Hi, we need a big six-axis robot arm, with its gripper, for a rental firm that places machines in timber prefab shops. Each rental lasts months, two shifts a day, with a new crew every time. Sawdust gets everywhere and the arm is hosed down between jobs, so gears and electrics need IP65. They'd take 600 a year.

It has to carry 500 kg including the tool, with the load's centre up to 250 mm ahead of the tool flange and 250 mm off its axis. Reach is 2,826 mm from the turning axis to the wrist centre, because the cells are drawn around that. It must serve stations all the way round, swing half a turn fully loaded and stretched out in under 5 s, and come back to a spot within ±0.5 mm. The gripper picks panels about 2 m across and up to 50 kg, plus single battens 50 to 70 mm wide and up to 3 kg. Everything together stays under 3 tonnes for their crane truck. Their fitters want to swap a motor or a chafed wrist hose on site within an hour.

It goes on their existing floor plates: eight M24 bolts in pairs on the four diagonals, each 548 mm out along the diagonal and 85 mm to one side, plus two 20 mm pins on a 1,090 mm circle. Other tools from their pool must fit too: ISO 9409-1, 200 mm pitch circle, M12, 125 mm centring bore. The cell gives three-phase 400 V and air at up to 10 bar, and the control cabinet already exists. Aim for a build cost under €60,000 without the cabinet. The maker is a machine builder with a foundry next door. They won't pay for hard dies at this volume, and they're short of welders for heavy structures.

# The design

## What 500 kg asks of each axis

The reach splits into a 500 mm shoulder offset, a 1,300 mm link and a forearm of 1,025 mm along and 55 mm down: 500 + 1,300 + 1,026 = 2,826 mm. The flange lies 290 mm past the wrist centre, so the load's centre can be √(540² + 250²) = 595 mm from it. Two shifts a day means that holding torques must stay within continuous ratings.

Two motor sizes serve all six axes: 48 Nm for A1 to A3 and 20 Nm for A4 to A6. The rating below is the lower of the reducer's and motor torque × ratio × 0.86. The arm's own masses are estimates.

| Axis | Holding torque, kNm | Rated, kNm | Tilt on main bearings / allowed, kNm |
|---|---|---|---|
| A1 | none; it accelerates | 9.0 | 35 / 45 |
| A2 | about 12.5 after balancing | 10.6 | about 25 / 22 |
| A3 | about 10 | 10.0 | 5 / 15 |
| A4 | 3.0 | 3.4 | 5.9 / 7 |
| A5 | 3.0 | 3.5 | 3.1 / 4 |
| A6 | 1.2 | 2.0 | 2.1 / 3.4 |

Cycloidal reducers with built-in angular bearings sit directly at each output and carry the joint. A5 has a second support bearing on the far side of the fork.

## Holding 26 kNm at the shoulder

With the arm stretched out level, the load asks 4.9 kN × 2.92 m = 14.3 kNm of A2. The arm's own weight brings that to about 26 kNm.

| Option | At the limit | Verdict |
|---|---|---|
| Motor alone | 26,000 / (256 × 0.86) = 118 Nm | 2.5 times the 48 Nm motor, and a larger reducer |
| Coil springs | 24 kJ over the stroke and about as much in preload need about 190 kg of wire at 800 MPa | too heavy |
| Oil cylinder with nitrogen accumulators | 80 mm bore, 40 mm rod | chosen |

The cylinder pulls on a pin 225 mm from the shoulder axis. At its 170 bar fill, the 3,770 mm² ring gives 64 kN. With the link upright the pin is almost in line with the rear pivot, so the pull is no help there: it adds 64 kN × 0.024 m = 1.5 kNm to the 10 kNm that an outstretched forearm asks, 11.5 kNm in all. With the link level the lever is 222 mm, and an estimated 220 bar gives about 18 kNm.

There are two more costs. With the link leaned right back and the forearm reaching forward, the weights nearly cancel, but the cylinder still pulls with about 69 kN × 0.187 m. That leaves A2 about 12.5 kNm to hold, over its rating. The pull also acts 265 mm to the side of the A2 reducer's bearings. At the forward end of the range, 92 kN × 0.265 m = 24 kNm of tilt, and the load can add about 1 kNm; the bearings are rated for 22.

The safety valve opens at 300 bar. The tube's thinnest unsupported wall is 4.4 mm, in a short groove beside the head's thread. There the hoop stress is 30 × (44.4² + 40²) / (44.4² − 40²) = 289 MPa. S355 would leave 355 / 289 = 1.2 to yield where pressure parts need 1.5, so the tube is of 42CrMo4, quenched and tempered to at least 650 MPa, which leaves 2.2.

## Turning past a full circle with cables inside

A motor on the A1 axis would block the cables. A 24-tooth pinion therefore drives a hollow 96-tooth gear from 180 mm to one side, and the cables rise through a tube of 96 mm bore. They twist 185° over 640 mm, or 289° a metre, so torsion cable rated for 360° is used.

A1 turns ±185°, which no fixed stop allows. A sliding block in a curved track moves 14° each way and meets the column's striker on either side.

## A wrist driven from behind the elbow

Three 21 kg motors at the wrist centre would ask about 0.9 kNm more of A3, which has nothing to spare. Behind the forearm they counterweigh it. Three shafts run forward through the forearm to spur and bevel gears. The wrist holds no wiring.

The price is play. Five gear meshes add up to about 0.012 rad at A5's input; divided by 64, that is 0.11 mm at the load's centre.

## Pieces and how they are made

| Pieces | Material | Process | What it asks of the shape |
|---|---|---|---|
| Base frame, column, link arm, fork, swing housing | ductile iron | sand-cast, bored | draft, core openings, 3 mm of stock on machined faces |
| Forearm, wrist housing and covers | aluminium A356 | sand-cast, machined | the same |
| Rear gear case | aluminium 6061 | milled from plate | an open pocket |
| Spur gears | 16MnCr5 | hobbed, case-hardened | bores ground after hardening |
| A4 and A5 connecting shafts | 42CrMo4 | ground bar | one diameter |
| Piston rod, cylinder tube, pivot and link pins, tool flange | 42CrMo4 | turned | |
| Drum, connector box | S235 sheet | laser-cut, rolled or folded | only light welds |
| Slack box | aluminium 5052 | laser-cut, folded | open at its front |
| Gripper plate, rails, beam | aluminium 6061 | laser-cut or sawn | bolted |

Welded plate would suit the volume but needs the heavy welders that the maker lacks, and permanent moulds need dies. Sand casting needs neither. The walls of column, link and forearm are 16 to 18 mm. In the link, about 18 kNm on a box of 272 × 362 mm gives some 10 MPa, so strength doesn't set the wall. An iron forearm with the same walls would weigh 2.6 times as much, 1.3 m out from A2.

Motors, reducers, bearings, bevel gears, accumulators, vacuum bars and the blower are bought.

## Panels by suction, battens by jaws

Two vacuum bars have 132 open cells, together 0.17 m². At 250 mbar they hold 4.2 kN, 8.6 times the weight of a 50 kg panel. A non-return flap at each bar slows the loss if the blower stops. A panel in the air still drops in the end, so the cell's gate must stay locked until it is down, even in a power cut. Each arm therefore needs a gate lock that closes by spring and needs current to open. It gets that current only once the arm is at rest, both bars are vented and their switches show no vacuum. A handle on the inside opens it without current and stops the arm, so that nobody is shut in. No rental starts before the lock has been fitted and tried. Two parallel grippers open from 42 to 82 mm and close by spring, so they keep their grip without air. A ring centres the tool plate in the flange's 125 mm bore.

## Conduit that pays out and comes back

The tool's conduit runs round a roller in a box on the forearm. The roller travels 440 mm and pays out 880 mm. Two compression springs push it back, so the conduit is pulled with 33 to 88 N. They run on guide tubes because springs 930 mm long and 40 mm wide would buckle.

The power and tool conduits follow the outside of the link in ring clamps. A stretch hose carries the vacuum from the blower on the column.

## Assembly and service

1. The A1 reducer is bolted to the column, and both are lowered onto the base.
2. The A2 reducer, the link, then the forearm with its A3 reducer follow.
3. Each main motor goes in once its reducer is fitted, with its gear on its shaft.
4. The cross and input shafts of A5 and A6 are built up in sleeves on the bench and slide in on shims that set the bevel gears.
5. Counterbalance, covers, conduits and gripper come last.

Each motor is held by four screws. The A1 motor lifts out through the window in the column's back. Since the brakes are in the motors, the arm must be propped before an A2 or A3 motor comes off, and the tool set down before a wrist motor does. A2 also needs a bolt-on lock that holds both ways: with the link level and the flange empty, the cylinder's 18 kNm lift the arm's own 12. The lock's seats on column and link, and the angles at which it fits, still have to be worked out. The wrist conduit unplugs in the slack box and is changed alone.

## Check against the brief

The model that follows doesn't yet have the gate lock, the larger stops, the A2 lock and the larger A2 reducer and drive. All of them hold up any release.

| Target | Verdict |
|---|---|
| 500 kg, 250 mm ahead and 250 mm off axis | missed at A2: 11.5 to 12.5 kNm against 10.6 with the link upright or leaned back and the forearm stretched forward, and 25 kNm of tilt against 22 at the forward end; A3 isn't shown to hold it, at about 10 kNm against 10.0: its estimated masses must be worked out, and its reducer enlarged if they ask more, above 10.4 kNm its motor too; A4 to A6 hold it |
| Reach 2,826 mm | met |
| Stations all round | to be checked; 370° so far, of which the larger stops must leave 360° |
| Half a turn under 5 s | to be tested; 3.6 s at 9 kNm with about 9,150 kg m² |
| ±0.5 mm | to be tested |
| 50 kg panels, 2 m across | suction met for a level panel at rest; fast moves to be tested |
| Battens 50 to 70 mm, 3 kg | width met; grip to be tested |
| Under 3 tonnes | met as drawn, 2,515 kg with gripper, blower and panel (estimated); the larger A2 reducer and drive, the stops and the locks must fit in the other 485 kg |
| Floor plate, ISO tool face, 400 V, 10 bar | met: eight M24 holes 548 mm out and 85 mm aside, 20 mm pin holes on 1,090 mm; M12 on 200 mm, 125 mm bore; 400 V motors and blower; 10 bar regulator |
| Existing control cabinet | open; the buyer must say whether its drives give 18 A each in the mean for A1 to A3 and 24 A in one that holds the full load, 10 A each for A4 to A6, and enough for a larger A2 motor |
| IP65, two-shift life | to be tested |
| Swap within an hour | missed for the A2 motor, which can't come off safely without its lock; to be tested for the other motors and the hose |
| €60,000 | not costed, and every part must be priced before release; the counterbalance and sand castings serve it, the larger A2 reducer and a third motor size add to it |

Weak spots that remain:

- At 3,300 rpm, 8.2 kW leaves a main motor only 24 Nm continuously, so fast swings use its short-term torque.
- Extreme wrist poses can ask for more than 880 mm of conduit. With this gripper on, the controller must keep A4 and A6 within half a turn, and combined poses need a trial.
- The buffers stop a slow overrun. After a full-speed crash the stops need inspection. Buffers and stops must be sized to catch the loaded arm at full speed, ½ × 9,150 × 1.57² = 11 kJ at A1's 90° a second plus the motor's push. The 50 mm buffers miss this: even over their whole 36 mm it takes over 300 kN, or more than 150 MPa on polyurethane. The larger buffers and stops may take at most 5° from each end of A1's range, or it no longer serves stations all round.
- The A2 reducer is too small for the counterbalance's sideways tilt, even without a load, and the A2 drive for long loaded holds with the link upright or leaned back. Both need the next size up before release: full reach needs the link level, and there the cylinder alone makes 220 bar × 3,770 mm² × 0.265 m = 22 kNm of tilt.
- The cylinder's thin groove needs a pressure test.

design.py (build123d, millimetres) builds the pieces and their assembly, and ends with product, the parts list, where each made piece names the folder of its shop programs. Its other words: bodies: what moves as one, the first standing still; joins: how the copies of a body hold; joints: a tree, each at 0 in the pose drawn; loops: pins that close a linkage; couples: gears, screws, belts and cables; followers: pushed along until they touch; springs: their two ends; cables: drawn only; order: each copy with the way it comes from, and how far; show: about six seconds of the product at work; stands: false if it is held, hung or bolted down; mounted: what a wall, door or bench holds; pushed: stays until it is moved on; yearly: how many are made in a year; spec: the ratings, loads, sizes and flows of such a product; drives: what moves each axis; tools: tool points with their payload; harnesses: wires and cables with their ends, holds and runs, cut to length. Part 1 of 5:

FILE: design.py
"""Six-axis industrial arm, 500 kg payload and 2,826 mm reach, with its timber gripper."""

import math
from bisect import bisect
from collections import defaultdict
from contextlib import contextmanager
from dataclasses import dataclass, replace
from functools import cache
from itertools import accumulate

from build123d import *


# ---------------------------------------------------------------- Axes

SHOULDER_X, SHOULDER_Z = 500, 1045
LINK_LENGTH, FOREARM_LENGTH, FOREARM_DROP, FLANGE_REACH = 1300, 1025, 55, 290
POSE = {"A1": 90, "A2": -53, "A3": 55, "A4": 0, "A5": 88, "A6": 0}
LIMITS = {"A1": (-185, 185), "A2": (-130, 20), "A3": (-100, 144), "A4": (-350, 350), "A5": (-120, 120), "A6": (-350, 350)}
SPEEDS = {"A1": 90, "A2": 80, "A3": 75, "A4": 90, "A5": 83, "A6": 130}
MASTERING = {"A1": 90, "A2": -90, "A3": 90, "A4": 0, "A5": 90, "A6": 0}  # where each gauge pin stands over its notch
OVERRUN = 2  # from the end of a range to its buffer

# Each link's frame. Link, forearm and wrist run along their own x, and A2, A3 and A5 along y.
BASE = Rot(0, 0, POSE["A1"])
COLUMN = Pos(0, 0, 0)
LINK = Pos(SHOULDER_X, 0, SHOULDER_Z) * Rot(0, POSE["A2"], 0)
ARM = LINK * Pos(LINK_LENGTH, 0, 0) * Rot(0, POSE["A3"], 0)
WRIST_IN_ARM = Pos(FOREARM_LENGTH, 0, -FOREARM_DROP)
WRIST = ARM * WRIST_IN_ARM
FORK = WRIST * Rot(POSE["A4"], 0, 0)
SWING = FORK * Rot(0, POSE["A5"], 0)
TOOL = SWING * Pos(FLANGE_REACH, 0, 0) * Rot(POSE["A6"], 0, 0) * Rot(0, -90, 0)


# ---------------------------------------------------------------- Lofted bodies


def section(x, y0, y1, z0, z1, n, mid, slope, side):
    """The outline across X at x: y0 to y1 wide at height mid, z0 to z1 high. n: 2 an ellipse, 3 full, 6 nearly square; (above, below) if they differ. Both halves lean in from mid by slope, the draft."""
    y, half, edges = (y0 + y1) / 2, (y1 - y0) / 2, []
    for high, power in zip((z1 - mid, z0 - mid), n if isinstance(n, tuple) else (n, n)):
        if abs(high) < 1e-6:
            edges.append(Edge.make_line((x, y1, mid), (x, y0, mid)))
            continue
        lean = min(slope * abs(high), 0.6 * half)
        turns = [k * math.pi / 400 for k in range(401)]
        rise = [abs(math.sin(t)) ** (2 / power) if 0 < k < 400 else 0 for k, t in enumerate(turns)]
        fine = [Vector(x, y + (half - lean * r) * math.copysign(abs(math.cos(t)) ** (2 / power), math.cos(t)), mid + high * r) for t, r in zip(turns, rise)]
        run = [0, *accumulate((b - a).length for a, b in zip(fine, fine[1:]))]
        spots = [(bisect(run, s := run[-1] * k / 12) - 1, s) for k in range(1, 12)]
        points = [fine[0], *(fine[i] + (fine[i + 1] - fine[i]) * ((s - run[i]) / (run[i + 1] - run[i])) for i, s in spots), fine[-1]]
        ways = [Vector(0, -lean, way * high).normalized() * (run[-1] / 12) for way in (1, -1)]
        edges.append(Edge.make_spline(points, ways, parameters=list(range(13)), scale=False))
    return Wire([edges[side < 0], Edge.make_line((x, y0, mid), (x, y1, mid))] if side else edges)


def rounded(s, depth, how):
    """Rows that close the end s over depth: a "dome", a barrel about "y" or "z" (which narrows at its tip, for draft), or "flat" with an edge of that radius."""
    x, y0, y1, z0, z1, n, mid = s
    y, out = (y0 + y1) / 2, []
    for f in (0.12, 0.2, 0.3, 0.4, 0.5, 0.6, 0.7, 0.8, 0.87, 0.93, 0.97, 0.99, 1):
        fy, fz = {"dome": (f, f), "y": (1, f), "z": (f, 1 - (1 - f) ** 4 * 1.3), "flat": (1, 1)}[how]
        edge = abs(depth) * (1 - f) * (how == "flat")
        out.append((x + depth * (1 - math.sqrt(1 - f * f)), y + (y0 - y) * fy + edge, y + (y1 - y) * fy - edge, mid + (z0 - mid) * fz + edge, mid + (z1 - mid) * fz - edge, n, mid))
    return out


def even(rows):
    """Rows at even steps, on curves that pass through the given ones and never overshoot them."""
    flat = [(*r[:5], *(r[5] if isinstance(r[5], tuple) else (r[5], r[5])), r[6]) for r in rows]
    steps = [math.hypot(b[0] - a[0], max(abs(v - u) for u, v in zip(a[1:5], b[1:5]))) for a, b in zip(flat, flat[1:])]
    rates = [[(v - u) / h for u, v in zip(a, b)] for a, b, h in zip(flat, flat[1:], steps)]
    slopes = [rates[0], *([2 * p * q / (p + q) if p * q > 0 else 0 for p, q in zip(a, b)] for a, b in zip(rates, rates[1:])), rates[-1]]
    out, count = [], min(max(round(sum(steps) / 6), 20), 100)
    for i in range(count):
        s, k = i * sum(steps) / (count - 1), 0
        while k < len(steps) - 1 and s > steps[k]:
            s, k = s - steps[k], k + 1
        t, h = s / steps[k], steps[k]
        r = [(1 + 2 * t) * (1 - t) ** 2 * a + t * (1 - t) ** 2 * h * p + t * t * (3 - 2 * t) * b + t * t * (t - 1) * h * q for a, b, p, q in zip(flat[k], flat[k + 1], slopes[k], slopes[k + 1])]
        out.append((*r[:5], (r[5], r[6]), r[7]))
    return out


def laid(rows, wall, start, end, past):
    rows = [(*r[:5], r[5] if len(r) > 5 else 2.5, r[6] if len(r) > 6 else (r[3] + r[4]) / 2) for r in rows]
    if wall:
        slope = lambda k, i: (rows[min(k + 1, len(rows) - 1)][i] - rows[max(k - 1, 0)][i]) / (rows[min(k + 1, len(rows) - 1)][0] - rows[max(k - 1, 0)][0])
        rows = [(r[0], *(r[i] + wall * math.hypot(1, slope(k, i)) * (1 if i % 2 else -1) for i in range(1, 5)), *r[5:]) for k, r in enumerate(rows)]
    for way, how in ((1, start), (-1, end)):
        first, rest = (rows[0], rows[1:]) if way > 0 else (rows[-1], rows[-2::-1])
        first = (first[0] + way * (wall if how else -past * bool(wall)), *first[1:])
        rows = ((rounded(first, way * max(how[0] - wall, 1), how[1]) if how else [first]) + rest)[::way]
    return even(rows)


def body(rows, wall=0.0, start=None, end=None, side=0, past=1.0, draft=1.5, at=Plane.XY):
    """A smooth solid along X through rows (x, y0, y1, z0, z1, n, mid); n and mid may be left off; mid = z0 (a flat bottom) is for solid bodies with square or dome ends only.
    start, end: (depth, "dome", "y", "z" or "flat") closes that end inside the first or last x, round or with an edge radius, and the next row lies further in than depth; None cuts it square and leaves it open.
    With wall: the room inside, which runs past an open end. side: 1 or -1 gives only what lies above or below mid; a room then reaches 1 past it, so that a half shell is the one less the other. at: where X, Y and Z lie."""
    rows = [(*r[:6], r[6] - side * bool(wall)) for r in laid(rows, wall, start, end, past)]
    near = [(rows[max(k - 1, 0)], rows[min(k + 1, len(rows) - 1)]) for k in range(len(rows))]
    steep = [min(math.hypot(1, max(abs(b[1] - a[1]), abs(b[2] - a[2])) / (b[0] - a[0])), 4) for a, b in near]
    return Solid.make_loft([at * section(*r, math.tan(math.radians(draft)) * s, side) for r, s in zip(rows, steep)], ruled=True)


# ---------------------------------------------------------------- Sketches and features


def on_x(x, y=0, z=0, way=1):
    """A frame whose z runs along +x or -x; its x points to +z."""
    return Plane((x, y, z), (0, 0, 1), (way, 0, 0)).location


def on_y(y, x=0, z=0, way=1):
    """A frame whose z runs along +y or -y; its x points to +x."""
    return Plane((x, y, z), (1, 0, 0), (0, way, 0)).location


def on_z(z, x=0, y=0, way=1):
    """A frame whose z runs along +z or -z; its x points to +x."""
    return Plane((x, y, z), (1, 0, 0), (0, 0, way)).location


def up(z):
    return Pos(0, 0, z)


def spin(angle):
    return Rot(0, 0, angle)


HOME, FLIP = Pos(0, 0, 0), Rot(180, 0, 0)


def polar(radius, angle):
    return radius * math.cos(math.radians(angle)), radius * math.sin(math.radians(angle))


def circle_of(d, count, first=0):
    return [polar(d / 2, first + 360 * k / count) for k in range(count)]


def grid(xs, ys):
    return [(x, y) for x in xs for y in ys]


def outline(points, at=HOME):
    """A sketch through corners (x, y), or (x, y, radius) where the corner is rounded."""
    spots, corners, edges = [Vector(p[0], p[1]) for p in points], [], []
    for k, point in enumerate(points):
        here = spots[k]
        if len(point) < 3 or not point[2]:
            corners.append([here])
            continue
        back, ahead = (spots[k - 1] - here).normalized(), (spots[(k + 1) % len(spots)] - here).normalized()
        half = math.acos(back.dot(ahead)) / 2
        run, crown = point[2] / math.tan(half), point[2] / math.sin(half) - point[2]
        corners.append([here + back * run, here + (back + ahead).normalized() * crown, here + ahead * run])
    for corner, following in zip(corners, corners[1:] + corners[:1]):
        if len(corner) == 3:
            edges.append(Edge.make_three_point_arc(*corner))
        if (following[0] - corner[-1]).length > 1e-6:
            edges.append(Edge.make_line(corner[-1], following[0]))
    return at * Face(Wire(edges))


def oblong(x0, x1, y0, y1, radius=0):
    return [(x0, y0, radius), (x1, y0, radius), (x1, y1, radius), (x0, y1, radius)]


def centred(width, height, radius=0):
    return oblong(-width / 2, width / 2, -height / 2, height / 2, radius)


def bow(r0, r1, angle, beyond, radius):
    """A curved strip between two radii, through the angle to each side of x, whose ends run on straight."""
    ends = [(spin(angle) * Pos(r, beyond, 0)).position for r in (r0, r1)]
    inner, outer = ((r / math.cos(math.radians(angle)), 0, r) for r in (r0, r1))
    return [inner, *[(p.X, -p.Y, radius) for p in ends], outer, *[(p.X, p.Y, radius) for p in ends[::-1]]]


def hexagon(across_flats):
    return circle_of(across_flats / math.cos(math.pi / 6), 6)


def disc(d, at=HOME):
    return at * Face(Wire.make_circle(d / 2))


def stepped(steps, start=0, bore=0, edge=0.5):
    """Half section of a shaft or ring from its steps (diameter, end), with both ends chamfered."""
    points, z = [], start
    for d, end in steps:
        points += [(d / 2, z), (d / 2, end)]
        z = end
    first, last = points[0][0], points[-1][0]
    inside = [(bore / 2 + edge, z), (bore / 2, z - edge), (bore / 2, start + edge), (bore / 2 + edge, start)] if bore else [(0, z), (0, start)]
    return [(first - edge, start), (first, start + edge), *points[1:-1], (last, z - edge), (last - edge, z), *inside]


def turned(profile, at=HOME, mode=Mode.ADD):
    """Revolves a half section (radius, z) about the frame's z."""
    revolve(outline(profile, at * Rot(90, 0, 0)), Axis(at), mode=mode)


def pad(points, z0, z1, at=HOME, mode=Mode.ADD):
    extrude(outline(points, at * up(z0)), z1 - z0, dir=Plane(at).z_dir, mode=mode)


def pocket(points, z0, z1, at=HOME):
    pad(points, z0, z1, at, Mode.SUBTRACT)


def boss(d, z0, z1, at=HOME, mode=Mode.ADD):
    extrude(disc(d, at * up(z0)), z1 - z0, dir=Plane(at).z_dir, mode=mode)


def recess(d, z0, z1, at=HOME):
    boss(d, z0, z1, at, Mode.SUBTRACT)


def core(rows, wall, draft=0, at=Plane.XY, sides=32):
    """The hidden room in a lofted body: narrow flats that follow its wall."""
    rows, turn, rings = laid(rows, wall, None, None, 0), math.sin(2 * math.pi / sides), []
    for row in [rows[round(k * (len(rows) - 1) / 10)] for k in range(11)]:
        spots = [p for edge in section(*row, math.tan(math.radians(draft)), 0).edges() for p in edge.positions([k / 120 for k in range(120)])]
        lines = [(c, s, max(p.Y * c + p.Z * s for p in spots) + 0.5) for c, s in circle_of(2, sides)]
        rings.append([(row[0], (h * t - g * s) / turn, (g * c - h * d) / turn) for (c, s, h), (d, t, g) in zip(lines, lines[1:] + lines[:1])])
    flats = [(a[k - 1], a[k], b[k], b[k - 1]) for a, b in zip(rings, rings[1:]) for k in range(sides)]
    return at * Solid(Shell([Face(Wire.make_polygon(corners)) for corners in (rings[0], *flats, rings[-1])]))


def drafted(points, below, above, at=HOME):
    """A cast block that narrows both ways from its parting."""
    halves = [extrude(outline(points, at), height, dir=Plane(at).z_dir * way, taper=2, mode=Mode.PRIVATE) for way, height in ((1, above), (-1, below)) if height]
    return halves[0] + halves[1:] if halves[1:] else halves[0]


def raised(points, z0, z1, radius, at):
    """A cast lug or block with all its edges rounded."""
    with BuildPart() as part:
        pad(points, z0, z1, at)
        fillet(part.edges(), radius)
    return part.part


# ---------------------------------------------------------------- Seats, holes, screws and keys

# The screws of the reducers and the tool flange are of class 12.9.
# Every screw and stud but the earth bolt goes in with thread locker, which also seals those that reach an oil room.
# Flanges and covers that close an oil room are bedded in liquid gasket, which is not drawn
PITCH = {3: 0.5, 4: 0.7, 5: 0.8, 6: 1, 8: 1.25, 10: 1.5, 12: 1.75, 16: 2, 20: 2.5, 27: 2}
CLEARANCE = {3: 3.2, 4: 4.5, 5: 5.5, 6: 6.6, 8: 9, 10: 11, 12: 13.5, 16: 17.5, 20: 22, 24: 26}
POINT = 0.3  # height of a 118 degree drill point, in diameters
LEAD_IN = 0.5
STOCK = 3  # on the machined faces of castings


@dataclass(frozen=True)
class Seat:
    """A machined face of diameter `face` with a stepped bore (diameter, depth). The frame's z points out of the work."""

    at: Location
    face: float = 0
    steps: tuple = ()


@dataclass(frozen=True)
class Holes:
    """Like holes from one face. `thread` is the tapped depth; a hole that isn't `through` ends in the drill's point."""

    at: Location
    points: list
    d: float
    depth: float
    thread: float = 0
    through: bool = True
    reamed: bool = False
    fine: float = 0  # the pitch, if it isn't the coarse one

    @property
    def pitch(self):
        return self.fine or PITCH[self.d]

    @property
    def drill(self):
        return round(self.d - self.pitch + 0.01, 1) if self.thread else self.d

    def every(self, step, first=0):
        return replace(self, points=self.points[first::step])


def tapped(at, points, d, thread):
    return Holes(at, points, d, thread + 3 * PITCH[d], thread, through=False)


CENTRE = [(0, 0)]


@dataclass(frozen=True)
class Bolts:
    """A screw pattern. Its frame lies on the tapped face, with z toward the heads."""

    points: list
    d: int
    grip: float
    length: int
    kind: str = "Screw"

    @property
    def name(self):
        return f"{self.kind} M{self.d}x{self.length}"

    def tapped(self, at=HOME, through=0):
        if through:
            return Holes(at, self.points, self.d, through, through)
        return tapped(at, self.points, self.d, self.length - self.grip + 2 * PITCH[self.d])

    def clear(self, at=HOME):
        return Holes(at * up(self.grip), self.points, CLEARANCE[self.d], self.grip)


def revolved(profile):
    return Solid.revolve(outline(profile, Rot(90, 0, 0)), 360, Axis.Z)


def bore(*seats):
    cutters = []
    for seat in seats:
        profile, top = [], 0
        for d, depth in seat.steps:
            profile += [(d / 2, top), (d / 2, -depth)]
            top = -depth
        if profile:
            mouth = profile[0][0]
            cutters.append(seat.at * revolved([(0, 1), (mouth + LEAD_IN + 1, 1), (mouth, -LEAD_IN), *profile[1:], (0, top)]))
    add(cutters, mode=Mode.SUBTRACT)


def drill(*groups):
    cutters = []
    for h in groups:
        end = -h.depth - h.through
        if h.through:
            profile = [(0, 1), (h.d / 2, 1), (h.d / 2, end), (0, end)]
        else:
            step = [(h.d / 2, -h.thread), (h.drill / 2, -h.thread)] if h.thread else []
            profile = [(0, 1), (h.d / 2, 1), *step, (h.drill / 2, end), (0, end - POINT * h.drill)]
        cutter = revolved(profile)
        cutters += [h.at * Pos(x, y, 0) * cutter for x, y in h.points]
    add(cutters, mode=Mode.SUBTRACT, clean=False)


# Parallel keys DIN 6885 A by shaft diameter: width, height, depth in the shaft, depth in the hub, length. The hollow shafts take smaller keys, to spare their walls.
KEYS = {20: (6, 6, 3.5, 2.8, 18), 25: (8, 7, 4, 3.3, 20), 32: (10, 8, 5, 3.3, 25), 35: (8, 7, 4, 3.3, 20), 40: (8, 7, 4, 3.3, 20), 60: (10, 8, 5, 3.3, 22)}


def key_outline(d, press=0):
    width, *_, length = KEYS[d]
    return centred(length, width - press, (width - press) / 2)


def key_floor(d, z):
    return on_x(d / 2 - KEYS[d][2], 0, z)


def keyseats(seats):
    for d, z in seats:
        pocket(key_outline(d, HUB_PRESS), 0, 10, key_floor(d, z))


def keyway(d, z0, z1):
    width, _, _, depth, _ = KEYS[d]
    pocket(oblong(0, d / 2 + depth, -width / 2, width / 2), z0, z1)


# ---------------------------------------------------------------- Standard parts

CAP_HEADS = {3: (5.5, 2.5), 4: (7, 3), 6: (10, 5), 8: (13, 6), 10: (16, 8), 12: (18, 10), 16: (24, 14), 20: (30, 17)}
BUTTON_HEADS = {6: (10.5, 3.3, 4), 8: (14, 4.4, 5)}
# Across flats, thread, height and standard.
NUTS = {"Nut": (13, 8, 6.8, "ISO4032"), "Lock nut": (13, 8, 4, "ISO4035"), "Socket nut": (7, 4, 3.2, "ISO4032")}
# Shaft, outside diameter and width. The open side, at z = 0, faces the oil.
SHAFT_SEALS = {"A1 tube seal": (105, 130, 12), "A3 shaft seal": (36, 52, 7), "Connecting shaft seal": (25, 42, 7), "A6 shaft seal": (20, 42, 7),
               "Trunnion seal": (70, 90, 10)}
# Bore, outside diameter, width and grams. Most seats are drawn at these sizes, and stand for a k5 shaft and a K7 bore
BEARINGS = {"6205": (25, 52, 15, 130), "6004": (20, 42, 12, 69), "6007": (35, 62, 14, 155), "6010": (50, 80, 16, 260), "6018": (90, 140, 24, 1150),
            "61824": (120, 150, 16, 650), "SL045010": (50, 80, 40, 760)}
GREASED_BEARINGS = {"6018": "sealed ball", "SL045010": "sealed cylindrical roller"}  # the others run in oil
NEEDLE_CUP, N6 = (20.03, 26, 16), 0.018  # under the needles when pressed into its N6 seat, for a shaft of 20 h5
PILOT_PLAY = 0.03  # of the h6 pilots of motors, reducers and sleeves in their H6 seats
SLIP = 0.02  # of keyed shafts that slide into their hubs cold
HUB_PRESS = 0.03  # of hubs that are shrunk on warm, in the open, and of keys in their P9 seats
STUD = 10  # M8 stud of the hose clamps and pillars
TRAY_DEPTH, SHALLOW_TRAY, TRAY_SHEET = 120, 50, 3
PILLARS = {"Pillar": (TRAY_DEPTH, STUD), "Short pillar": (SHALLOW_TRAY, 14)}  # length and stud
BUFFERS = {"Buffer": (50, 36, 12, 15), "Wrist buffer": (30, 18, 8, 8)}  # diameter, height, thread, its length
BUFFER_HEIGHT = BUFFERS["Buffer"][1]
WASHERS = {"Washer": (8.4, 16, 1.6), "End washer": (8.4, 24, 2), "Axle washer": (10.5, 30, 2.5)}
# A zeroing cartridge passes through one link of its axis; the gauge pushes its sprung pin into the V of a notch pin on the other.
CARTRIDGES, NOTCH_HEAD, GAUGE_GAP = {"Zeroing cartridge": 35, "Short zeroing cartridge": 11}, 3, 1  # from the seat to the pin's tip
LONG_GAUGE, SHORT_GAUGE = (reach + GAUGE_GAP + NOTCH_HEAD for reach in CARTRIDGES.values())  # from the cartridge's seat to the notch pin's
BAR_SHEET, GAUGE_SCREWS = 10, Bolts([(76, 0), (96, 0)], 6, 10, 20)  # those of A4 and A6 sit in a flat bar


def make_screw(kind, d, length):
    with BuildPart() as part:
        shank = [(d / 2, 0), (d / 2, 0.6 - length), (d / 2 - 0.6, -length), (0, -length)]
        if kind == "Screw":
            (head, key), height = CAP_HEADS[d], d
            turned([(0, d), (head / 2 - d / 10, d), (head / 2, 0.9 * d), (head / 2, 0), *shank])
        else:
            head, height, key = BUTTON_HEADS[d]
            turned([(0, height), (0.24 * head, height), (0.42 * head, height / 2), (head / 2, 0.5), (head / 2, 0), *shank])
        pocket(hexagon(key), 0.45 * height, height)
    return part.part


def make_ring(inside, outside, width, edge=0.3):
    with BuildPart() as part:
        turned(stepped([(outside, width)], bore=inside, edge=edge))
    return part.part


def make_bearing_ring(size, outer):
    d, outside, width, _ = BEARINGS[size]
    race = d + 0.32 * (outside - d)
    rim, row, split = (outside if outer else d) / 2, min(width, (outside - d) / 2) / 4, race / 2 + 0.05 * outer
    with BuildPart() as part:
        balls = [(split, width / 2 + row), (split + row, width / 2, row), (split, width / 2 - row)]
        turned([(split, 0), (rim, 0, 0.5), (rim, width, 0.5), (split, width), *balls])
    return part.part


def make_shaft_seal(d, outside, width):
    with BuildPart() as part:
        r, rim = d / 2, outside / 2
        turned([(rim, 0), (rim, width), (r + 1.5, width), (r - 0.3, 2), (r + 2, 1), (r + 3, width - 2), (rim - 2, width - 2), (rim - 2, 0)])
    return part.part


def make_o_ring(d, cord=3):
    with BuildPart() as part:
        Torus((d + cord) / 2, cord / 2)
    return part.part


def make_dowel(d, length):
    with BuildPart() as part:
        turned(stepped([(d, length)], edge=d / 10))
    return part.part


# A diamond pin clocks what a pilot or a round dowel centres. Its two lands bear across the line between them, and leave 0.19 each way along it
DIAMOND_SHANK, DIAMOND_HEAD, DIAMOND_LAND, DIAMOND_WIDTH = (10.02, 14), (9.95, 6), 1.5, 7  # shank and head: diameter and length, each in a 10 H7 hole


def make_diamond_pin():
    """Its round shank stands on z = 0; the head below is relieved along x."""
    with BuildPart() as part:
        d, length = DIAMOND_HEAD
        turned(stepped([(d, 0), DIAMOND_SHANK], -length, edge=1))
        x, y = DIAMOND_LAND / 2, math.sqrt(d**2 - DIAMOND_LAND**2) / 2
        for way in (0, 180):
            pocket([(DIAMOND_WIDTH / 2, 0), (x, -y), (d, -d), (d, d), (x, y)], -length, 0, spin(way))
    return part.part


def make_key(d):
    with BuildPart() as part:
        pad(key_outline(d), 0, KEYS[d][1])
    return part.part


def make_circlip():
    with BuildPart() as part:
        boss(30, 0, 1.2)
        recess(23.9, 0, 1.2)
        pocket(oblong(0, 20, -1.5, 1.5), 0, 1.2)
    return part.part


def make_nut(across_flats, d, height, _standard):
    with BuildPart() as part:
        pad(hexagon(across_flats), 0, height)
        recess(d, 0, height)
    return part.part


def pillar_thread(length):
    return tapped(up(length), CENTRE, 8, 16)


def make_pillar(length, stud):
    with BuildPart() as part:
        pad(hexagon(13), 0, length)
        boss(8, -stud, 0)
        drill(pillar_thread(length))
    return part.part


def make_buffer(d, height, thread, length):
    with BuildPart() as part:
        turned([(0, height), (d / 2 - 2, height, 5), (d / 2, 0), (thread / 2, 0), (thread / 2, -length), (0, -length)])
    return part.part


def buffer_thread(at):
    return tapped(at, CENTRE, BUFFERS["Buffer"][2], 18)


def oil_port(at, wall):
    return Holes(at, CENTRE, 10, wall, 13, through=False)


def make_oil_plug():
    with BuildPart() as part:
        turned(stepped([(10, 0)], -10))
        pocket(hexagon(5), -5, 0)
    return part.part


def make_zeroing_cartridge(reach):
    with BuildPart() as part:
        turned(stepped([(10, 0), (13, 16)], -9))
        pad(hexagon(14), 0, 6)
        turned([(0, -reach), (2, 1.5 - reach), (4, 1.5 - reach), (4, 0), (0, 0)])
    return part.part


def cartridge_hole(at, wall):
    return Holes(at, CENTRE, 10, wall, wall)


def make_notch_pin():
    """Its V runs along x, across the way that the gauge pin travels."""
    with BuildPart() as part:
        turned(stepped([(8.08, 0), (11, NOTCH_HEAD)], -8))
        pocket([(0, NOTCH_HEAD - 2), (3, NOTCH_HEAD + 1), (-3, NOTCH_HEAD + 1)], -6, 6, Plane.YZ.location)
    return part.part


def notch_hole(at):
    return Holes(at, CENTRE, 8, 10, through=False, reamed=True)


def gauge_pad(holder):
    extrude(outline(oblong(65, 107, -13, 13, 6), holder * up(-22)), 22, dir=Plane(holder).z_dir, taper=3)


def make_hose_clip(d):
    with BuildPart() as part:
        boss(d + 1.4, -5, 5)
        pad(oblong(d / 2, d / 2 + 9, -9, 9, 2), -5, 5)
        pad(hexagon(7), 9, 15, on_y(0, d / 2 + 4.8))
        recess(d - 0.2, -5, 5)
    return part.part


# ---------------------------------------------------------------- Servo motors


@dataclass(frozen=True)
class Motor:
    """A servo motor with an IEC 60072 flange on z = 0, its body above and its keyed shaft below."""

    kind: str
    label: str
    side: float
    length: float
    pilot: float
    shaft: float
    collar: float
    tip: float
    bolts: Bolts
    sockets: tuple  # power, then resolver: the frame of the mouth, and the diameter
    rated: float
    peak: float
    kg: float


MAIN_MOTOR = Motor(
    "Main", "AC servo motor 8.2 kW 400 V, 48 Nm, 150 Nm peak, with 24 V brake and resolver", 192, 345, 180, 32, 32, 62,
    Bolts(circle_of(215, 4, 45), 12, 13, 30), ((on_y(28, 121, 205), 42), (on_y(22, 116, 285), 26)), 48, 150, 40)
WRIST_MOTOR = Motor(
    "Wrist", "AC servo motor 4 kW 400 V, 20 Nm, 55 Nm peak, with 24 V brake and resolver", 152, 275, 130, 25, 20, 45,
    Bolts(circle_of(165, 4, 45), 10, 10, 25), ((on_x(102, 0, 150), 26), (on_x(102, 0, 215), 26)), 20, 55, 21)
MOTOR_PILOT = 9
MOTOR_PARTS = {"motor": 0.62, "motor rotor": 0.26, "motor brake": 0.1, "motor resolver": 0.02}  # shares of its mass


def motor_section(m, inset):
    """A square with its corners hollowed for the flange screws."""
    half, notch = m.side / 2 - inset, m.bolts.points[0][0] - 13
    corner = [(half, notch, 4), (notch, notch, 11), (notch, half, 4)]
    return [(x * c - y * s, x * s + y * c, r) for c, s in ((1, 0), (0, 1), (-1, 0), (0, -1)) for x, y, r in corner]


def make_motor(m):
    with BuildPart() as part:
        shield, cap = m.length - 135, m.length - 28
        pad(centred(m.side, m.side, 14), 0, m.bolts.grip)
        pad(motor_section(m, 0), m.bolts.grip, 45)
        pad(motor_section(m, 3), 45, shield)
        pad(motor_section(m, 0), shield, cap)
        extrude(outline([(*p, 8) for p in circle_of(m.side - 4, 8, 22.5)], up(cap)), 28, taper=8)
        boss(38, m.length, m.length + 12)
        for x, y in circle_of(0.72 * m.side, 4, 45):
            boss(9, m.length, m.length + 4, Pos(x, y, 0))
        turned(stepped([(m.pilot - PILOT_PLAY, -6.6), (m.pilot - 4.8, -2.4), (m.pilot - PILOT_PLAY, 1)], -MOTOR_PILOT))
        for mouth, d in m.sockets:
            x, _, z = mouth.position
            pad(centred(d + 4, d + 4, 4), m.side / 2 - 4, x - d / 2 + 2, on_x(0, 0, z))
            boss(d, -d - 8, 0, mouth)
            recess(d - 5, -16, 0, mouth)
            boss(d - 10, -16, 0, mouth)
        recess(m.shaft + 8.1, -MOTOR_PILOT, 25)
        recess(m.side * 0.6 + 1, 25, m.length - 12)
        drill(m.bolts.clear())
    return part.part


def make_rotor(m):
    with BuildPart() as part:
        turned(stepped([(m.shaft, -m.collar), (m.shaft + 8, 35), (m.side * 0.6, m.length - 115), (30, m.length - 20)], -m.tip))
        keyseats([(m.shaft, -(m.collar + m.tip) / 2)])
    return part.part


def make_brake(m):
    with BuildPart() as part:
        turned(stepped([(m.side * 0.5, m.length - 95), (m.side * 0.6 + 1, m.length - 55)], m.length - 108, 30.1))
    return part.part


def make_resolver(m):
    with BuildPart() as part:
        turned(stepped([(52, m.length - 20), (m.side * 0.6 + 1, m.length - 12)], m.length - 46, 30.6))
    return part.part


# ---------------------------------------------------------------- Cycloidal reducers


@dataclass(frozen=True)
class Reducer:
    """The case's flange lies on z = 0 with its pilot below; the carrier's output face is at z = length."""

    axis: str
    flange: float
    body: float
    carrier: float
    hollow: float
    pilot: float
    nose: float
    length: float
    case_bolts: Bolts
    output_bolts: Bolts
    ratio: float
    rated: float  # Nm, at a mean output speed of 5 rpm
    tilting: float  # Nm that its main bearings carry
    race: tuple  # radial depth and width of a main bearing
    kg: tuple  # case and carrier
    sun: float = 0  # diameter of the input gear, in the three with a spur stage on their cranks

    @property
    def label(self):
        return f"cycloidal reducer {self.flange}, {self.rated} Nm, ratio {self.ratio}, with seal and angular roller bearings for {self.tilting} Nm of tilt"

    @property
    def rear(self):
        return 25 * bool(self.sun) - self.pilot

    @property
    def spur_stage(self):
        return 2 - self.pilot, 20 - self.pilot

    @property
    def bearings(self):
        return self.rear + 5, self.nose - 12 - self.race[1]

    @property
    def shoulder(self):
        """Diameter of the carrier's two collars, which preload the main bearings."""
        return self.carrier + self.race[0] - 4

    @property
    def discs(self):
        return self.bearings[0] + self.race[1], self.bearings[1]

    @property
    def crank_circle(self):
        return round((self.carrier + self.hollow) / 2)

    @property
    def posts(self):
        """Diameter and places of the posts that join the carrier's two flanges through the discs."""
        return (56, circle_of(self.crank_circle, 3, 60)) if self.sun else (22, circle_of(self.crank_circle, 6))

    @property
    def output(self):
        return up(self.length)

    @property
    def dowel(self):
        return [(math.hypot(*self.output_bolts.points[0]), 0)]

    def dowel_hole(self, at):
        return Holes(at * up(self.output_bolts.grip), self.dowel, DOWEL, self.output_bolts.grip, reamed=True)


def bolt_ring(circle, count, d, grip, length):
    return Bolts(circle_of(circle, count, 180 / count), d, grip, length)


DOWEL, DOWEL_LENGTH = 10, 28
A1_GEAR = Reducer("A1", 560, 470, 400, 110, 30, 145, 170, bolt_ring(520, 24, 16, 45, 70), bolt_ring(330, 18, 20, 40, 70), 55, 9000, 45000, (16, 25), (70, 80), 140)
A2_GEAR = Reducer("A2", 450, 370, 310, 54, 30, 122, 150, bolt_ring(410, 24, 16, 45, 70), bolt_ring(240, 16, 20, 36, 70), 256, 11000, 22000, (16, 25), (40, 52), 50)
A3_GEAR = Reducer("A3", 376, 316, 260, 54, 50, 110, 130, bolt_ring(346, 24, 16, 40, 70), bolt_ring(210, 16, 16, 32, 60), 252, 10000, 15000, (16, 25), (27, 36), 36)
A4_GEAR = Reducer("A4", 316, 262, 212, 62, 55, 38, 50, bolt_ring(282, 24, 10, 28, 200), bolt_ring(176, 16, 12, 22, 40), 133, 3700, 7000, (15, 20), (15, 14))
A5_GEAR = Reducer("A5", 280, 232, 188, 42, 35, 36, 45, bolt_ring(256, 16, 10, 20, 40), bolt_ring(140, 12, 12, 35, 55), 63, 3500, 4000, (10, 14), (8, 11))
A6_GEAR = Reducer("A6", 240, 196, 160, 42, 25, 46, 62, bolt_ring(218, 16, 10, 22, 40), bolt_ring(98, 8, 12, 14, 30), 63, 2000, 3400, (10, 14), (5.5, 9))
REDUCERS = (A1_GEAR, A2_GEAR, A3_GEAR, A4_GEAR, A5_GEAR, A6_GEAR)
CRANK_D, CRANK_THROW, DISC_GAP = 28, 2, 1
A1_DRAIN = oil_port(on_x(A1_GEAR.body / 2, 0, A1_GEAR.discs[1] - 7), 32)  # at the foot of the pin ring, behind the drum
CENTRE_BEARING = BEARINGS["61824"][:3]  # the A1 centre gear runs in two, one in the carrier and one in the column
SLEEVE_D, PILOT_DEPTH = 70, 8


def make_reducer_case(g):
    with BuildPart() as part:
        turned(stepped([(g.body - PILOT_PLAY, 0), (g.flange, g.case_bolts.grip), (g.body, g.nose)], -g.pilot, g.carrier + 2 * g.race[0], 1))
        turned(oblong(g.carrier / 2 + 5, g.body / 2 - 2, *g.discs))
        drill(g.case_bolts.clear())
        if g is A1_GEAR:
            drill(A1_DRAIN)
    return part.part


def make_reducer_carrier(g):
    with BuildPart() as part:
        steps = [(g.shoulder, g.bearings[0] - 0.02), (g.carrier - 0.04, g.bearings[1] + g.race[1] + 0.02), (g.shoulder, g.nose), (g.carrier - PILOT_PLAY, g.length)]
        turned(stepped(steps, g.rear, g.hollow, 1))
        recess(g.carrier, *g.discs)
        for x, y in g.posts[1]:
            boss(g.posts[0], *g.discs, Pos(x, y, 0))
        if g.sun:
            for x, y in circle_of(g.crank_circle, 3):
                recess(CRANK_D, g.rear, g.discs[1] + 8, Pos(x, y, 0))
        if g.axis in ("A2", "A3", "A6"):
            boss(g.hollow + 3, g.length - 10, g.length)
        if g is A1_GEAR:
            bore(Seat(up(g.rear) * FLIP, 0, (CENTRE_BEARING[1:], (140, CENTRE_BEARING[2] + 0.5))))
        if g is A5_GEAR:
            bore(Seat(g.output, 0, ((SLEEVE_D, PILOT_DEPTH + 1),)))
        drill(g.output_bolts.tapped(g.output))
        recess(DOWEL, -DOWEL_LENGTH / 2, 0, g.output * Pos(*g.dowel[0], 0))
    return part.part


def make_main_bearing(g):
    return make_ring(g.carrier, g.carrier + 2 * g.race[0], g.race[1], 1)


def make_main_seal(g):
    return make_shaft_seal(g.shoulder, g.carrier + 2 * g.race[0], 10)


def make_cycloid_disc(g):
    with BuildPart() as part:
        width = (g.discs[1] - g.discs[0] - DISC_GAP) / 2
        boss(g.carrier + 5, 0, width)
        recess(g.hollow + 8, 0, width)
        for x, y in circle_of(g.crank_circle, 6):
            recess(g.posts[0] + 2 * CRANK_THROW + 1, 0, width, Pos(x, y, 0))
    return part.part


def make_crank(g):
    with BuildPart() as part:
        middle = sum(g.discs) / 2
        turned(stepped([(g.crank_circle - g.sun - 1, g.spur_stage[1]), (CRANK_D, g.discs[1] + 8)], g.spur_stage[0]))
        boss(g.posts[0] + 2 * CRANK_THROW + 1, g.discs[0], middle, Pos(CRANK_THROW, 0, 0))
        boss(g.posts[0] + 2 * CRANK_THROW + 1, middle, g.discs[1], Pos(-CRANK_THROW, 0, 0))
    return part.part


def make_input_gear(g, motor_face):
    """The A2 or A3 reducer's input, with a socket for the motor's shaft."""
    with BuildPart() as part:
        start, end = motor_face + MAIN_MOTOR.collar, motor_face + MAIN_MOTOR.tip
        turned(stepped([(52, end + 4), (g.sun, g.spur_stage[1])] if g.sun < 50 else [(g.sun, g.spur_stage[1])], start))
        recess(MAIN_MOTOR.shaft, start, end + 1)
        keyway(MAIN_MOTOR.shaft, start, end)
    return part.part


def cam_steps(g, offset=0):
    """A wrist reducer's input: a journal, and the envelope of its two cams between the carrier's flanges."""
    return [(g.hollow - 0.1, offset + g.discs[0] + 0.1), (g.hollow + 2 * CRANK_THROW - 0.1, offset + g.discs[1] - 0.1)]


def make_eccentric(g, start):
    with BuildPart() as part:
        turned(stepped(cam_steps(g), start, bore=20))
        keyway(20, start, g.discs[1])
    return part.part


def make_reducer_cover(g, start):
    with BuildPart() as part:
        rim, back = g.body / 2 - 6, -g.pilot - 4
        turned([(0, back), (rim, back), (rim, -g.pilot), (rim - 5, -g.pilot), (rim - 5, back + 3), (20, back + 3), (20, start - 0.2), (0, start - 0.2)])
    return part.part


# ---------------------------------------------------------------- Spur and bevel gears

MODULE, PRESSURE_ANGLE, BACKLASH = 3, 20, 0.12
# Teeth, bore and width.
SPUR_GEARS = {"A1 pinion": (24, 32, 30), "Pinion": (24, 25, 25), "Cheek gear": (56, 25, 25), "A4 gear": (36, 60, 25), "A5 gear": (36, 40, 25)}
# Teeth, bore, face width, hub diameter, the hub's back from the cone's apex, and how tight the bore is.
BEVEL_GEARS = {"A5 driving bevel gear": (40, 35, 20, 50.02, 89, 0), "A5 driven bevel gear": (40, 20, 20, 50, 84, 0),
               "A6 bevel gear": (20, 20, 12, 40, 46, HUB_PRESS)}
CENTRE_GEAR_TEETH = 96


def flank(teeth, backlash=BACKLASH):
    """Radius and half angle of an involute tooth at its root, the flank's foot, middle and tip."""
    pitch, alpha = MODULE * teeth / 2, math.radians(PRESSURE_ANGLE)
    base, root, tip = pitch * math.cos(alpha), pitch - 1.25 * MODULE, pitch + MODULE
    foot = max(base, root + 0.5)

    def half(r):
        roll = math.acos(min(base / r, 1))
        return math.degrees((math.pi * MODULE / 2 - backlash) / (2 * pitch) + math.tan(alpha) - alpha - math.tan(roll) + roll)

    return [(r, half(r)) for r in (root, foot, (foot + tip) / 2, tip)]


def toothed(teeth, at=HOME):
    edges, points = [], flank(teeth)
    for k in range(teeth):
        angle = 360 * k / teeth
        rise, fall = [polar(r, angle - a) for r, a in points], [polar(r, angle + a) for r, a in points[::-1]]
        following = polar(points[0][0], angle + 360 / teeth - points[0][1])
        edges += [Edge.make_line(*rise[:2]), Edge.make_three_point_arc(*rise[1:]), Edge.make_three_point_arc(rise[3], polar(points[3][0], angle), fall[0])]
        edges += [Edge.make_three_point_arc(*fall[:3]), Edge.make_line(*fall[2:]), Edge.make_line(fall[3], following)]
    return at * Face(Wire(edges))


def make_spur_gear(teeth, d, width):
    with BuildPart() as part:
        extrude(toothed(teeth), width, dir=(0, 0, 1))
        r = (d - HUB_PRESS) / 2
        turned([(0, 0), (r + 0.5, 0), (r, 0.5), (r, width - 0.5), (r + 0.5, width), (0, width)], mode=Mode.SUBTRACT)
        keyway(d, 0, width)
    return part.part


def bevel_front(teeth, _d, face, *_):
    """From the cone's apex to the web inside the teeth."""
    r = MODULE * teeth / 2
    return (1 - face / (r * math.sqrt(2))) * (r + 3.5)


def make_bevel_gear(teeth, d, face, hub, back, press):
    """A mitre gear with the apex of its pitch cone at the origin."""
    r, slant = MODULE * teeth / 2, math.sqrt(2)
    toe = 1 - face / (r * slant)
    tooth = [((radius / slant) / (2 * r - radius / slant), half * slant) for radius, half in flank(teeth * slant, 0.15)]
    rim = [(slope, 360 * k / teeth + side * half) for k in range(teeth) for side in (-1, 1) for slope, half in tooth[::-side]]
    with BuildPart() as part:
        loft([outline([polar(slope * z, angle) for slope, angle in rim], up(z)) for z in (r / 2, back + 1)], ruled=True)
        front, seat = bevel_front(teeth, d, face), (d - press) / 2
        turned([(seat, front), (toe * (r - 3.5), front), (toe * (r + 3), toe * (r - 3)), (r + 3, r - 3), (r - 5, r + 5), (hub / 2, r + 5),
                (hub / 2, back - 2), (d / 2 + 4, back), (seat, back)], mode=Mode.INTERSECT)
        keyway(d, 0, back)
    return part.part


def make_centre_gear():
    """The A1 reducer's hollow input: a large wheel for the motor's pinion over the small one that drives the cranks."""
    with BuildPart() as part:
        top = COLUMN_FLOOR - A1_MOTOR_Z + MAIN_MOTOR.collar
        extrude(toothed(CENTRE_GEAR_TEETH, up(top)), SPUR_GEARS["A1 pinion"][2], dir=(0, 0, 1))
        d, _, width = CENTRE_BEARING
        steps = [(d, top - 1), (d + 8, top + 1), (A1_GEAR.sun, A1_GEAR.rear - 1), (d + 8, A1_GEAR.rear), (d, A1_GEAR.rear + width - 1)]
        turned(stepped(steps, top - width))
        recess(GUIDE_TUBE_D + 3, top - width, width)
    return part.part


def meshed(phase, teeth, mate):
    """The turn of a gear whose mate, on its x axis, is turned by phase."""
    return 180 / teeth - phase * mate / teeth


# ---------------------------------------------------------------- Base frame

DRUM_R, DRUM_SHEET, DRUM_FOOT, DRUM_TOP = 485, 2, 86, 558
COLUMN_FLOOR = 568
A1_FRAME = on_z(COLUMN_FLOOR, way=-1)
BASE_TOP = COLUMN_FLOOR - A1_GEAR.length
BASE_CEILING = BASE_TOP - A1_GEAR.output_bolts.grip
FOOT_R, FOOT_BORE = 522, 452
BASE_SKIN = [(0, 0), (FOOT_R, 0), (FOOT_R - 2, 34, 10), (494, 80, 6), (DRUM_R - DRUM_SHEET, 82), (DRUM_R - DRUM_SHEET - 1, 125, 6), (425, 135, 40),
             (262, 365, 40), (255, BASE_TOP + PILOT_DEPTH), (0, BASE_TOP + PILOT_DEPTH)]
BASE_ROOM = [(0, -60), (FOOT_BORE + 2, -60), (FOOT_BORE - 2, 102, 15), (410, 114, 40), (238, BASE_CEILING + 4, 25), (200, BASE_CEILING + 4), (196, BASE_CEILING),
             (65, BASE_CEILING), (62, BASE_TOP + 60), (0, BASE_TOP + 60)]
FOOT_PAD, FOOT_HEIGHT, FOOT_ANGLES = [(430, -250), (585, -125, 45), (585, 125, 45), (430, 250)], 40, (45, 135, 225, 315)
ANCHORS = [(548, -85), (548, 85)]  # on each pad, for M24 foundation bolts
TUNNEL = on_x(-515, 0, 277, -1)  # the face that carries the connector box
TUNNEL_SIZE, TUNNEL_MOUTH = (252, 380), (196, 324)
BOX_SCREWS = Bolts(grid((-108, 108), (-172, 172)), 8, TRAY_SHEET, 16, "Button screw")
TRUNK_SCREWS = Bolts([(-108, -22), (-108, 22)], 8, 5, 20)
EARTH_LUG = 1  # thickness of a ring terminal
FRAME_EARTH = Bolts([(-108, 120)], 8, EARTH_LUG + WASHERS["Washer"][2], 16)  # on a spot that is left bare
# A1's trailing stop slides in a curved track on the tunnel's roof. The column's striker carries it along to either end, where its buffer meets the track
STOP_R, STOP_PLAY, BLOCK_HEIGHT = 330, 0.1, 52
BLOCK_ANGLE, DOG_ANGLE, A1_STRIKER_ANGLE = 5.5, 3, 4  # half the width of the stop, of the dog on it, and of the striker
STOP_TRAVEL = LIMITS["A1"][1] + OVERRUN - 180 + DOG_ANGLE + A1_STRIKER_ANGLE
STOP_FACE, STOP_PAD = on_z(BASE_TOP + PILOT_DEPTH), oblong(-418, -230, -TUNNEL_SIZE[1] / 2, TUNNEL_SIZE[1] / 2)
STOP_TRACK = STOP_FACE * spin(180)
TRACK_SCREWS = Bolts([polar(STOP_R + r, angle) for r, angle in grid((-46, 46), (-20, -7, 7, 20))], 12, 65, 90)
NOTCH_POST_AT, NOTCH_POST_D, NOTCH_POST_HEIGHT = (-402, 105), 20, 156
NOTCH_POST_FOOT = STOP_FACE * Pos(*NOTCH_POST_AT, 0) * spin(math.degrees(math.atan2(*NOTCH_POST_AT[::-1])))
A1_NOTCH = NOTCH_POST_FOOT * up(NOTCH_POST_HEIGHT)
DRUM_SCREW = Bolts(CENTRE, 8, DRUM_SHEET, 16, "Button screw")
DRUM_SCREW_Z, DRUM_SCREW_ANGLES = 104, (-80, -32, 32, 80)
DRUM_SCREW_FRAMES = [spin(half + angle) * on_x(DRUM_R - DRUM_SHEET, 0, DRUM_SCREW_Z) for half in (0, 180) for angle in DRUM_SCREW_ANGLES]
BASE_CLAMP_HOLES = Holes(up(FOOT_HEIGHT), circle_of(1090, 4, 45), 20, FOOT_HEIGHT, reamed=True)  # the foundation's two pins take either diagonal
BASE_SEATS = [
    Seat(on_z(BASE_TOP + PILOT_DEPTH), 510, ((A1_GEAR.carrier, PILOT_DEPTH),)),
    Seat(on_z(BASE_CEILING, way=-1), 390),
    *[Seat(spin(angle) * on_z(FOOT_HEIGHT, *point), 0, ((48, 2),)) for angle in FOOT_ANGLES for point in ANCHORS],
]
BASE_HOLES = [
    A1_GEAR.output_bolts.clear(A1_FRAME * A1_GEAR.output), A1_GEAR.dowel_hole(A1_FRAME * A1_GEAR.output), BASE_CLAMP_HOLES,
    *[Holes(spin(angle) * up(FOOT_HEIGHT - 2), ANCHORS, CLEARANCE[24], FOOT_HEIGHT - 2) for angle in FOOT_ANGLES],
    BOX_SCREWS.tapped(TUNNEL), TRUNK_SCREWS.tapped(TUNNEL), *[DRUM_SCREW.tapped(frame) for frame in DRUM_SCREW_FRAMES],
    FRAME_EARTH.tapped(TUNNEL), TRACK_SCREWS.tapped(STOP_TRACK, through=31), Holes(NOTCH_POST_FOOT, CENTRE, 12, 20, through=False, reamed=True),
]


@cache
def base_skin():
    with BuildPart() as part:
        turned(BASE_SKIN)
        for angle in FOOT_ANGLES:
            extrude(outline(FOOT_PAD, spin(angle)), FOOT_HEIGHT, taper=6)
        pad(centred(*TUNNEL_SIZE, 3), -370, 0, TUNNEL)
        pad(STOP_PAD, -12, 0, STOP_FACE)
    return part.part


@cache
def base_room():
    with BuildPart() as part:
        pad(centred(*TUNNEL_MOUTH, 30), -330, 60, TUNNEL)
        recess(440, BASE_CEILING - 10, BASE_TOP)
        turned(BASE_ROOM)
    return part.part


def make_base_frame():
    with BuildPart() as part:
        add(base_skin())
        add(base_room(), mode=Mode.SUBTRACT)
        bore(*BASE_SEATS)
        drill(*BASE_HOLES)
    return part.part


STOP_PLAN = bow(STOP_R - 32, STOP_R + 32, BLOCK_ANGLE, 4, 3)
DOG_PLAN = [(*polar(STOP_R + r, side * DOG_ANGLE), 2) for r, side in ((-20, -1), (20, -1), (20, 1), (-20, 1))]
STOP_HEIGHT = COLUMN_FLOOR - A1_GEAR.case_bolts.grip - STOP_FACE.position.Z
A1_BUFFERS = [spin(side * BLOCK_ANGLE) * on_y(side * 4, STOP_R, BLOCK_HEIGHT / 2, side) for side in (1, -1)]


def track_plan(side, end):
    """The way of the stop and its buffers, widened at its sides and ends."""
    return bow(STOP_R - 32 - side, STOP_R + 32 + side, BLOCK_ANGLE + STOP_TRAVEL, 4 + BUFFER_HEIGHT + end, 10.5)

def track_block(side, end, *levels):
    """The same plan, with draft both ways from its foot."""
    return Solid.make_loft([outline(track_plan(side - abs(z) / 30, end - abs(z) / 30), up(z)).outer_wire() for z in levels], ruled=True)


TRACK_WALLS, TRACK_HEIGHT = (28, 22), TRACK_SCREWS.grip
TRACK_ROOM, TRACK_ROOM_DEPTH = track_plan(STOP_PLAY, 0), BLOCK_HEIGHT + 2 * STOP_PLAY
TRACK_SLOT = track_plan(-10, -28)
# The striker lies under four of the reducer's flange screws, at the column's front.
STRIKER_SHEET, STRIKER_SIDE = 20, [(*polar(238, 28), 0), (*polar(284, 28), 8), (*polar(302, A1_STRIKER_ANGLE), 6), (*polar(STOP_R + 20, A1_STRIKER_ANGLE), 4)]
STRIKER_PLAN = [(238 / math.cos(math.radians(28)), 0, 230), *STRIKER_SIDE, *[(x, -y, r) for x, y, r in STRIKER_SIDE[::-1]]]
A1_CASE_SCREWS = replace(A1_GEAR.case_bolts, points=A1_GEAR.case_bolts.points[2:-2])
STRIKER_SCREWS = Bolts([p for p in A1_GEAR.case_bolts.points if p not in A1_CASE_SCREWS.points], 16, A1_CASE_SCREWS.grip + STRIKER_SHEET, 90)
STRIKER_HOLES = Holes(up(STRIKER_SHEET), STRIKER_SCREWS.points, CLEARANCE[16], STRIKER_SHEET)
NOTCH_POST = stepped([(12.04, 0), (NOTCH_POST_D, NOTCH_POST_HEIGHT)], -18)


def make_stop_track():
    with BuildPart() as part:
        add(track_block(*TRACK_WALLS, 0, TRACK_HEIGHT))
        pocket(TRACK_ROOM, 0, TRACK_ROOM_DEPTH)
        pocket(TRACK_SLOT, 0, TRACK_HEIGHT)
        drill(TRACK_SCREWS.clear())
    return part.part


def make_trailing_stop():
    with BuildPart() as part:
        pad(STOP_PLAN, 0, BLOCK_HEIGHT)
        pad(DOG_PLAN, 0, STOP_HEIGHT)
        drill(*map(buffer_thread, A1_BUFFERS))
    return part.part


def make_stop_striker():
    with BuildPart() as part:
        pad(STRIKER_PLAN, 0, STRIKER_SHEET)
        drill(STRIKER_HOLES)
    return part.part


def make_notch_post():
    with BuildPart() as part:
        turned(NOTCH_POST)
        drill(notch_hole(up(NOTCH_POST_HEIGHT)))
    return part.part


# ---------------------------------------------------------------- Rotating column

# Level sections: z, right y, left y, rear x, front x, fullness in front and behind, x of the widest line.
COLUMN_ROWS = [
    (586, -395, 478, -478, 400, (2.1, 2), 0),
    (615, -345, 432, -445, 440, (2.3, 2.1), 20),
    (670, -280, 410, -432, 535, (2.6, 2.2), 80),
    (760, -228, 414, -440, 650, (3, 2.3), 170),
    (850, -195, 418, -450, 725, (3.4, 2.3), 260),
    (930, -172, 412, -385, 762, (3.8, 2.4), 340),
    (1045, -150, 390, -150, 778, (4, 2.8), 450),
    (1150, -135, 362, 55, 757, (4, 3.1), 490),
    (1240, -125, 325, 235, 700, (4, 3.4), 500),
    (1288, -120, 255, 345, 635, (3.6, 3.2), 500),
    (1320, -100, 10, 465, 535, (3, 3), 500),
]
COLUMN_WALL, COLUMN_ATTIC = 17, (1280, -121, 215, 355, 625, (3.6, 3.2), 500)
UPRIGHT = Plane((0, 0, 0), (0, 0, 1), (1, 0, 0))
SKIRT = [(0, COLUMN_FLOOR), (505, COLUMN_FLOOR), (504, 588, 8), (400, 600), (0, 600)]
SKIRT_FLAT, CROWN_FLAT = 490, 1323  # the column lies on these two in the gantry
SKIRT_PLAN = [(-600, -420), (200, -420, 150), (420, -200, 200), (420, 260, 200), (237, SKIRT_FLAT), (-600, SKIRT_FLAT)]
SHOULDER_FACE, A2_MOTOR_Y = -40, 40
SHOULDER, A2_MOTOR = on_y(SHOULDER_FACE, SHOULDER_X, SHOULDER_Z, -1), on_y(A2_MOTOR_Y, SHOULDER_X, SHOULDER_Z)
SHOULDER_RING = [(0, 0), (286, 0, 6), (288, -70, 120), (255, -190), (0, -190)]
LINK_SWEEP = [(0, -6), (330, -6, 40), (400, 260), (0, 260)]
A2_WINDOW = 336
A1_MOTOR_ANGLE, A1_MOTOR_Z = 160, 668
A1_MOTOR = on_z(A1_MOTOR_Z, *polar(MODULE * (CENTRE_GEAR_TEETH + SPUR_GEARS["A1 pinion"][0]) / 2, A1_MOTOR_ANGLE))
A1_WINDOW_AT, A1_WINDOW = (-105, 70), (232, 177)
GEAR_ROOM_ROOF = [(0, 560), (320, 560), (301, 612), (290, 621), (273, 623), (262, 631), (247, 657), (235, A1_MOTOR_Z - 4), (0, A1_MOTOR_Z - 4)]
PIVOT_X, PIVOT_Z, TAIL_END, BALANCER_Y = -410, 845, -326, -360
TAIL = on_y(TAIL_END, PIVOT_X, PIVOT_Z, -1)
TAIL_BARREL = [(0, 0), (68, 0, 4), (75, -500, 20), (0, -500)]
TAIL_BORE = [(0, 50), (24, 50), (24, -130), (46, -165), (52, -560), (0, -560)]
# The web that carries the barrel: sections along it, from its end inward.
TAIL_WEB = [(20, -55, 62, -52, 54, 2.2, 0), (100, -58, 150, -66, 76, 2.6, 0), (190, -60, 290, -90, 100, 2.8, 0), (290, -60, 370, -105, 95, 2.8, 0)]
ALONG_TAIL = Plane(TAIL.position, (0, 1, 0), (0, 0, -1))
STRIKER_HALF, A2_STRIKER_ANGLE, A2_STOP_R = 35, 165, 292  # half the width of the link's two strikers
BUFFER_SEAT = STRIKER_HALF + BUFFER_HEIGHT
# Each stop's frame lies on the striker as it meets the buffer, face to face; and the side on which the lug stands.
A2_STOPS = [(SHOULDER * spin(A2_STRIKER_ANGLE - limit + side * OVERRUN), side) for limit, side in zip(LIMITS["A2"], (1, -1))]
A2_LUG = [(256, BUFFER_SEAT), (322, BUFFER_SEAT), (296, 130), (232, 130)]
A2_BUFFERS = [at * on_y(side * BUFFER_SEAT, A2_STOP_R, 28, -side) for at, side in A2_STOPS]
A2_GAUGE_ANGLE, A2_GAUGE = 20, on_x(257, 0, 24)
DUCT, DUCT_SIZE, DUCT_LENGTH = on_x(-462, 0, 680, -1) * Pos(0, -115, 0), (160, 300), 229  # the cable duct under the tail
DUCT_SIDE = DUCT.position.Y - DUCT_SIZE[1] / 2
RESOLVER_BOX_SCREWS = Bolts(grid((-63, 63), (-133, 133)), 8, TRAY_SHEET, 16, "Button screw")
SUPPLY_OUTLET, MOTOR_OUTLET = on_y(DUCT_SIDE, -392, 685, -1), on_y(DUCT_SIDE, -296, 695, -1)
OUTLET_SCREWS = Bolts([(0, -50), (0, 50)], 6, 8, 20)
SIDE_LUG = on_y(-497, 65, 592, -1)
SIDE_LUG_SCREWS = Bolts([(-42, 0), (42, 0)], 8, 10, 25)
BLOWER = on_y(SKIRT_FLAT, 150, 760) * spin(180)
BLOWER_SCREWS = Bolts([(-55, 0), (55, 0)], 12, 12, 30)
MAST_FOOT = on_z(A1_MOTOR_Z + 14, 0, 115)
FLOOR_CLAMP = on_z(A1_MOTOR_Z - 4, -20, -115)
MAST_SCREWS = Bolts([(-22, 0), (22, 0)], 8, 5, 20)
COLUMN_PLUGS = [Holes(A2_MOTOR * up(-4), circle_of(292, 6, 90), 10, 28, 28), Holes(on_z(A1_MOTOR_Z - 4), [(70, 60), (-66, -60)], 10, 24, 24)]
SKIRT_HOLES = Holes(A1_FRAME, [polar(488, a) for a in (-75, -130, 128)], 9, 24)  # clamping holes
SKIRT_THREADS = Holes(A1_FRAME, [polar(488, -a) for a in (60, 115, 145, 160, 175)], 10, 24, 24)  # for fittings
COLUMN_CARTRIDGES = [spin(MASTERING["A1"]) * A1_NOTCH * up(LONG_GAUGE), SHOULDER * spin(A2_GAUGE_ANGLE) * A2_GAUGE * up(LONG_GAUGE)]
CENTRE_BEARING_DEPTH, TUBE_SEAL_DEPTH = 85, 12
COLUMN_SEATS = [
    Seat(A1_FRAME, 570, ((A1_GEAR.body, 32), (450, 72), (CENTRE_BEARING[1], CENTRE_BEARING_DEPTH), (140, 86), (116, 89))),
    Seat(A1_MOTOR, 262, ((MAIN_MOTOR.pilot, 29),)),
    Seat(on_z(A1_MOTOR_Z), 0, ((130, TUBE_SEAL_DEPTH),)),
    Seat(MAST_FOOT, 76),
    Seat(SHOULDER, 470, ((A2_GEAR.body, 32), (324, 48))),
    Seat(A2_MOTOR, 262, ((MAIN_MOTOR.pilot, 33),)),
    Seat(TAIL, 128, ((60, 95),)),
]
COLUMN_HOLES = [
    A1_GEAR.case_bolts.tapped(A1_FRAME), A2_GEAR.case_bolts.tapped(SHOULDER), MAIN_MOTOR.bolts.tapped(A1_MOTOR), MAIN_MOTOR.bolts.tapped(A2_MOTOR),
    RESOLVER_BOX_SCREWS.tapped(DUCT), OUTLET_SCREWS.tapped(SUPPLY_OUTLET), OUTLET_SCREWS.tapped(MOTOR_OUTLET), SIDE_LUG_SCREWS.tapped(SIDE_LUG),
    MAST_SCREWS.tapped(MAST_FOOT), BLOWER_SCREWS.tapped(BLOWER), *COLUMN_PLUGS, SKIRT_HOLES, tapped(FLOOR_CLAMP, CENTRE, 8, 12.5),
    *map(buffer_thread, A2_BUFFERS), *[cartridge_hole(frame, 33) for frame in COLUMN_CARTRIDGES], SKIRT_THREADS,
]


def upright(rows):
    return [(z, -left, -right, *rest) for z, right, left, *rest in rows]
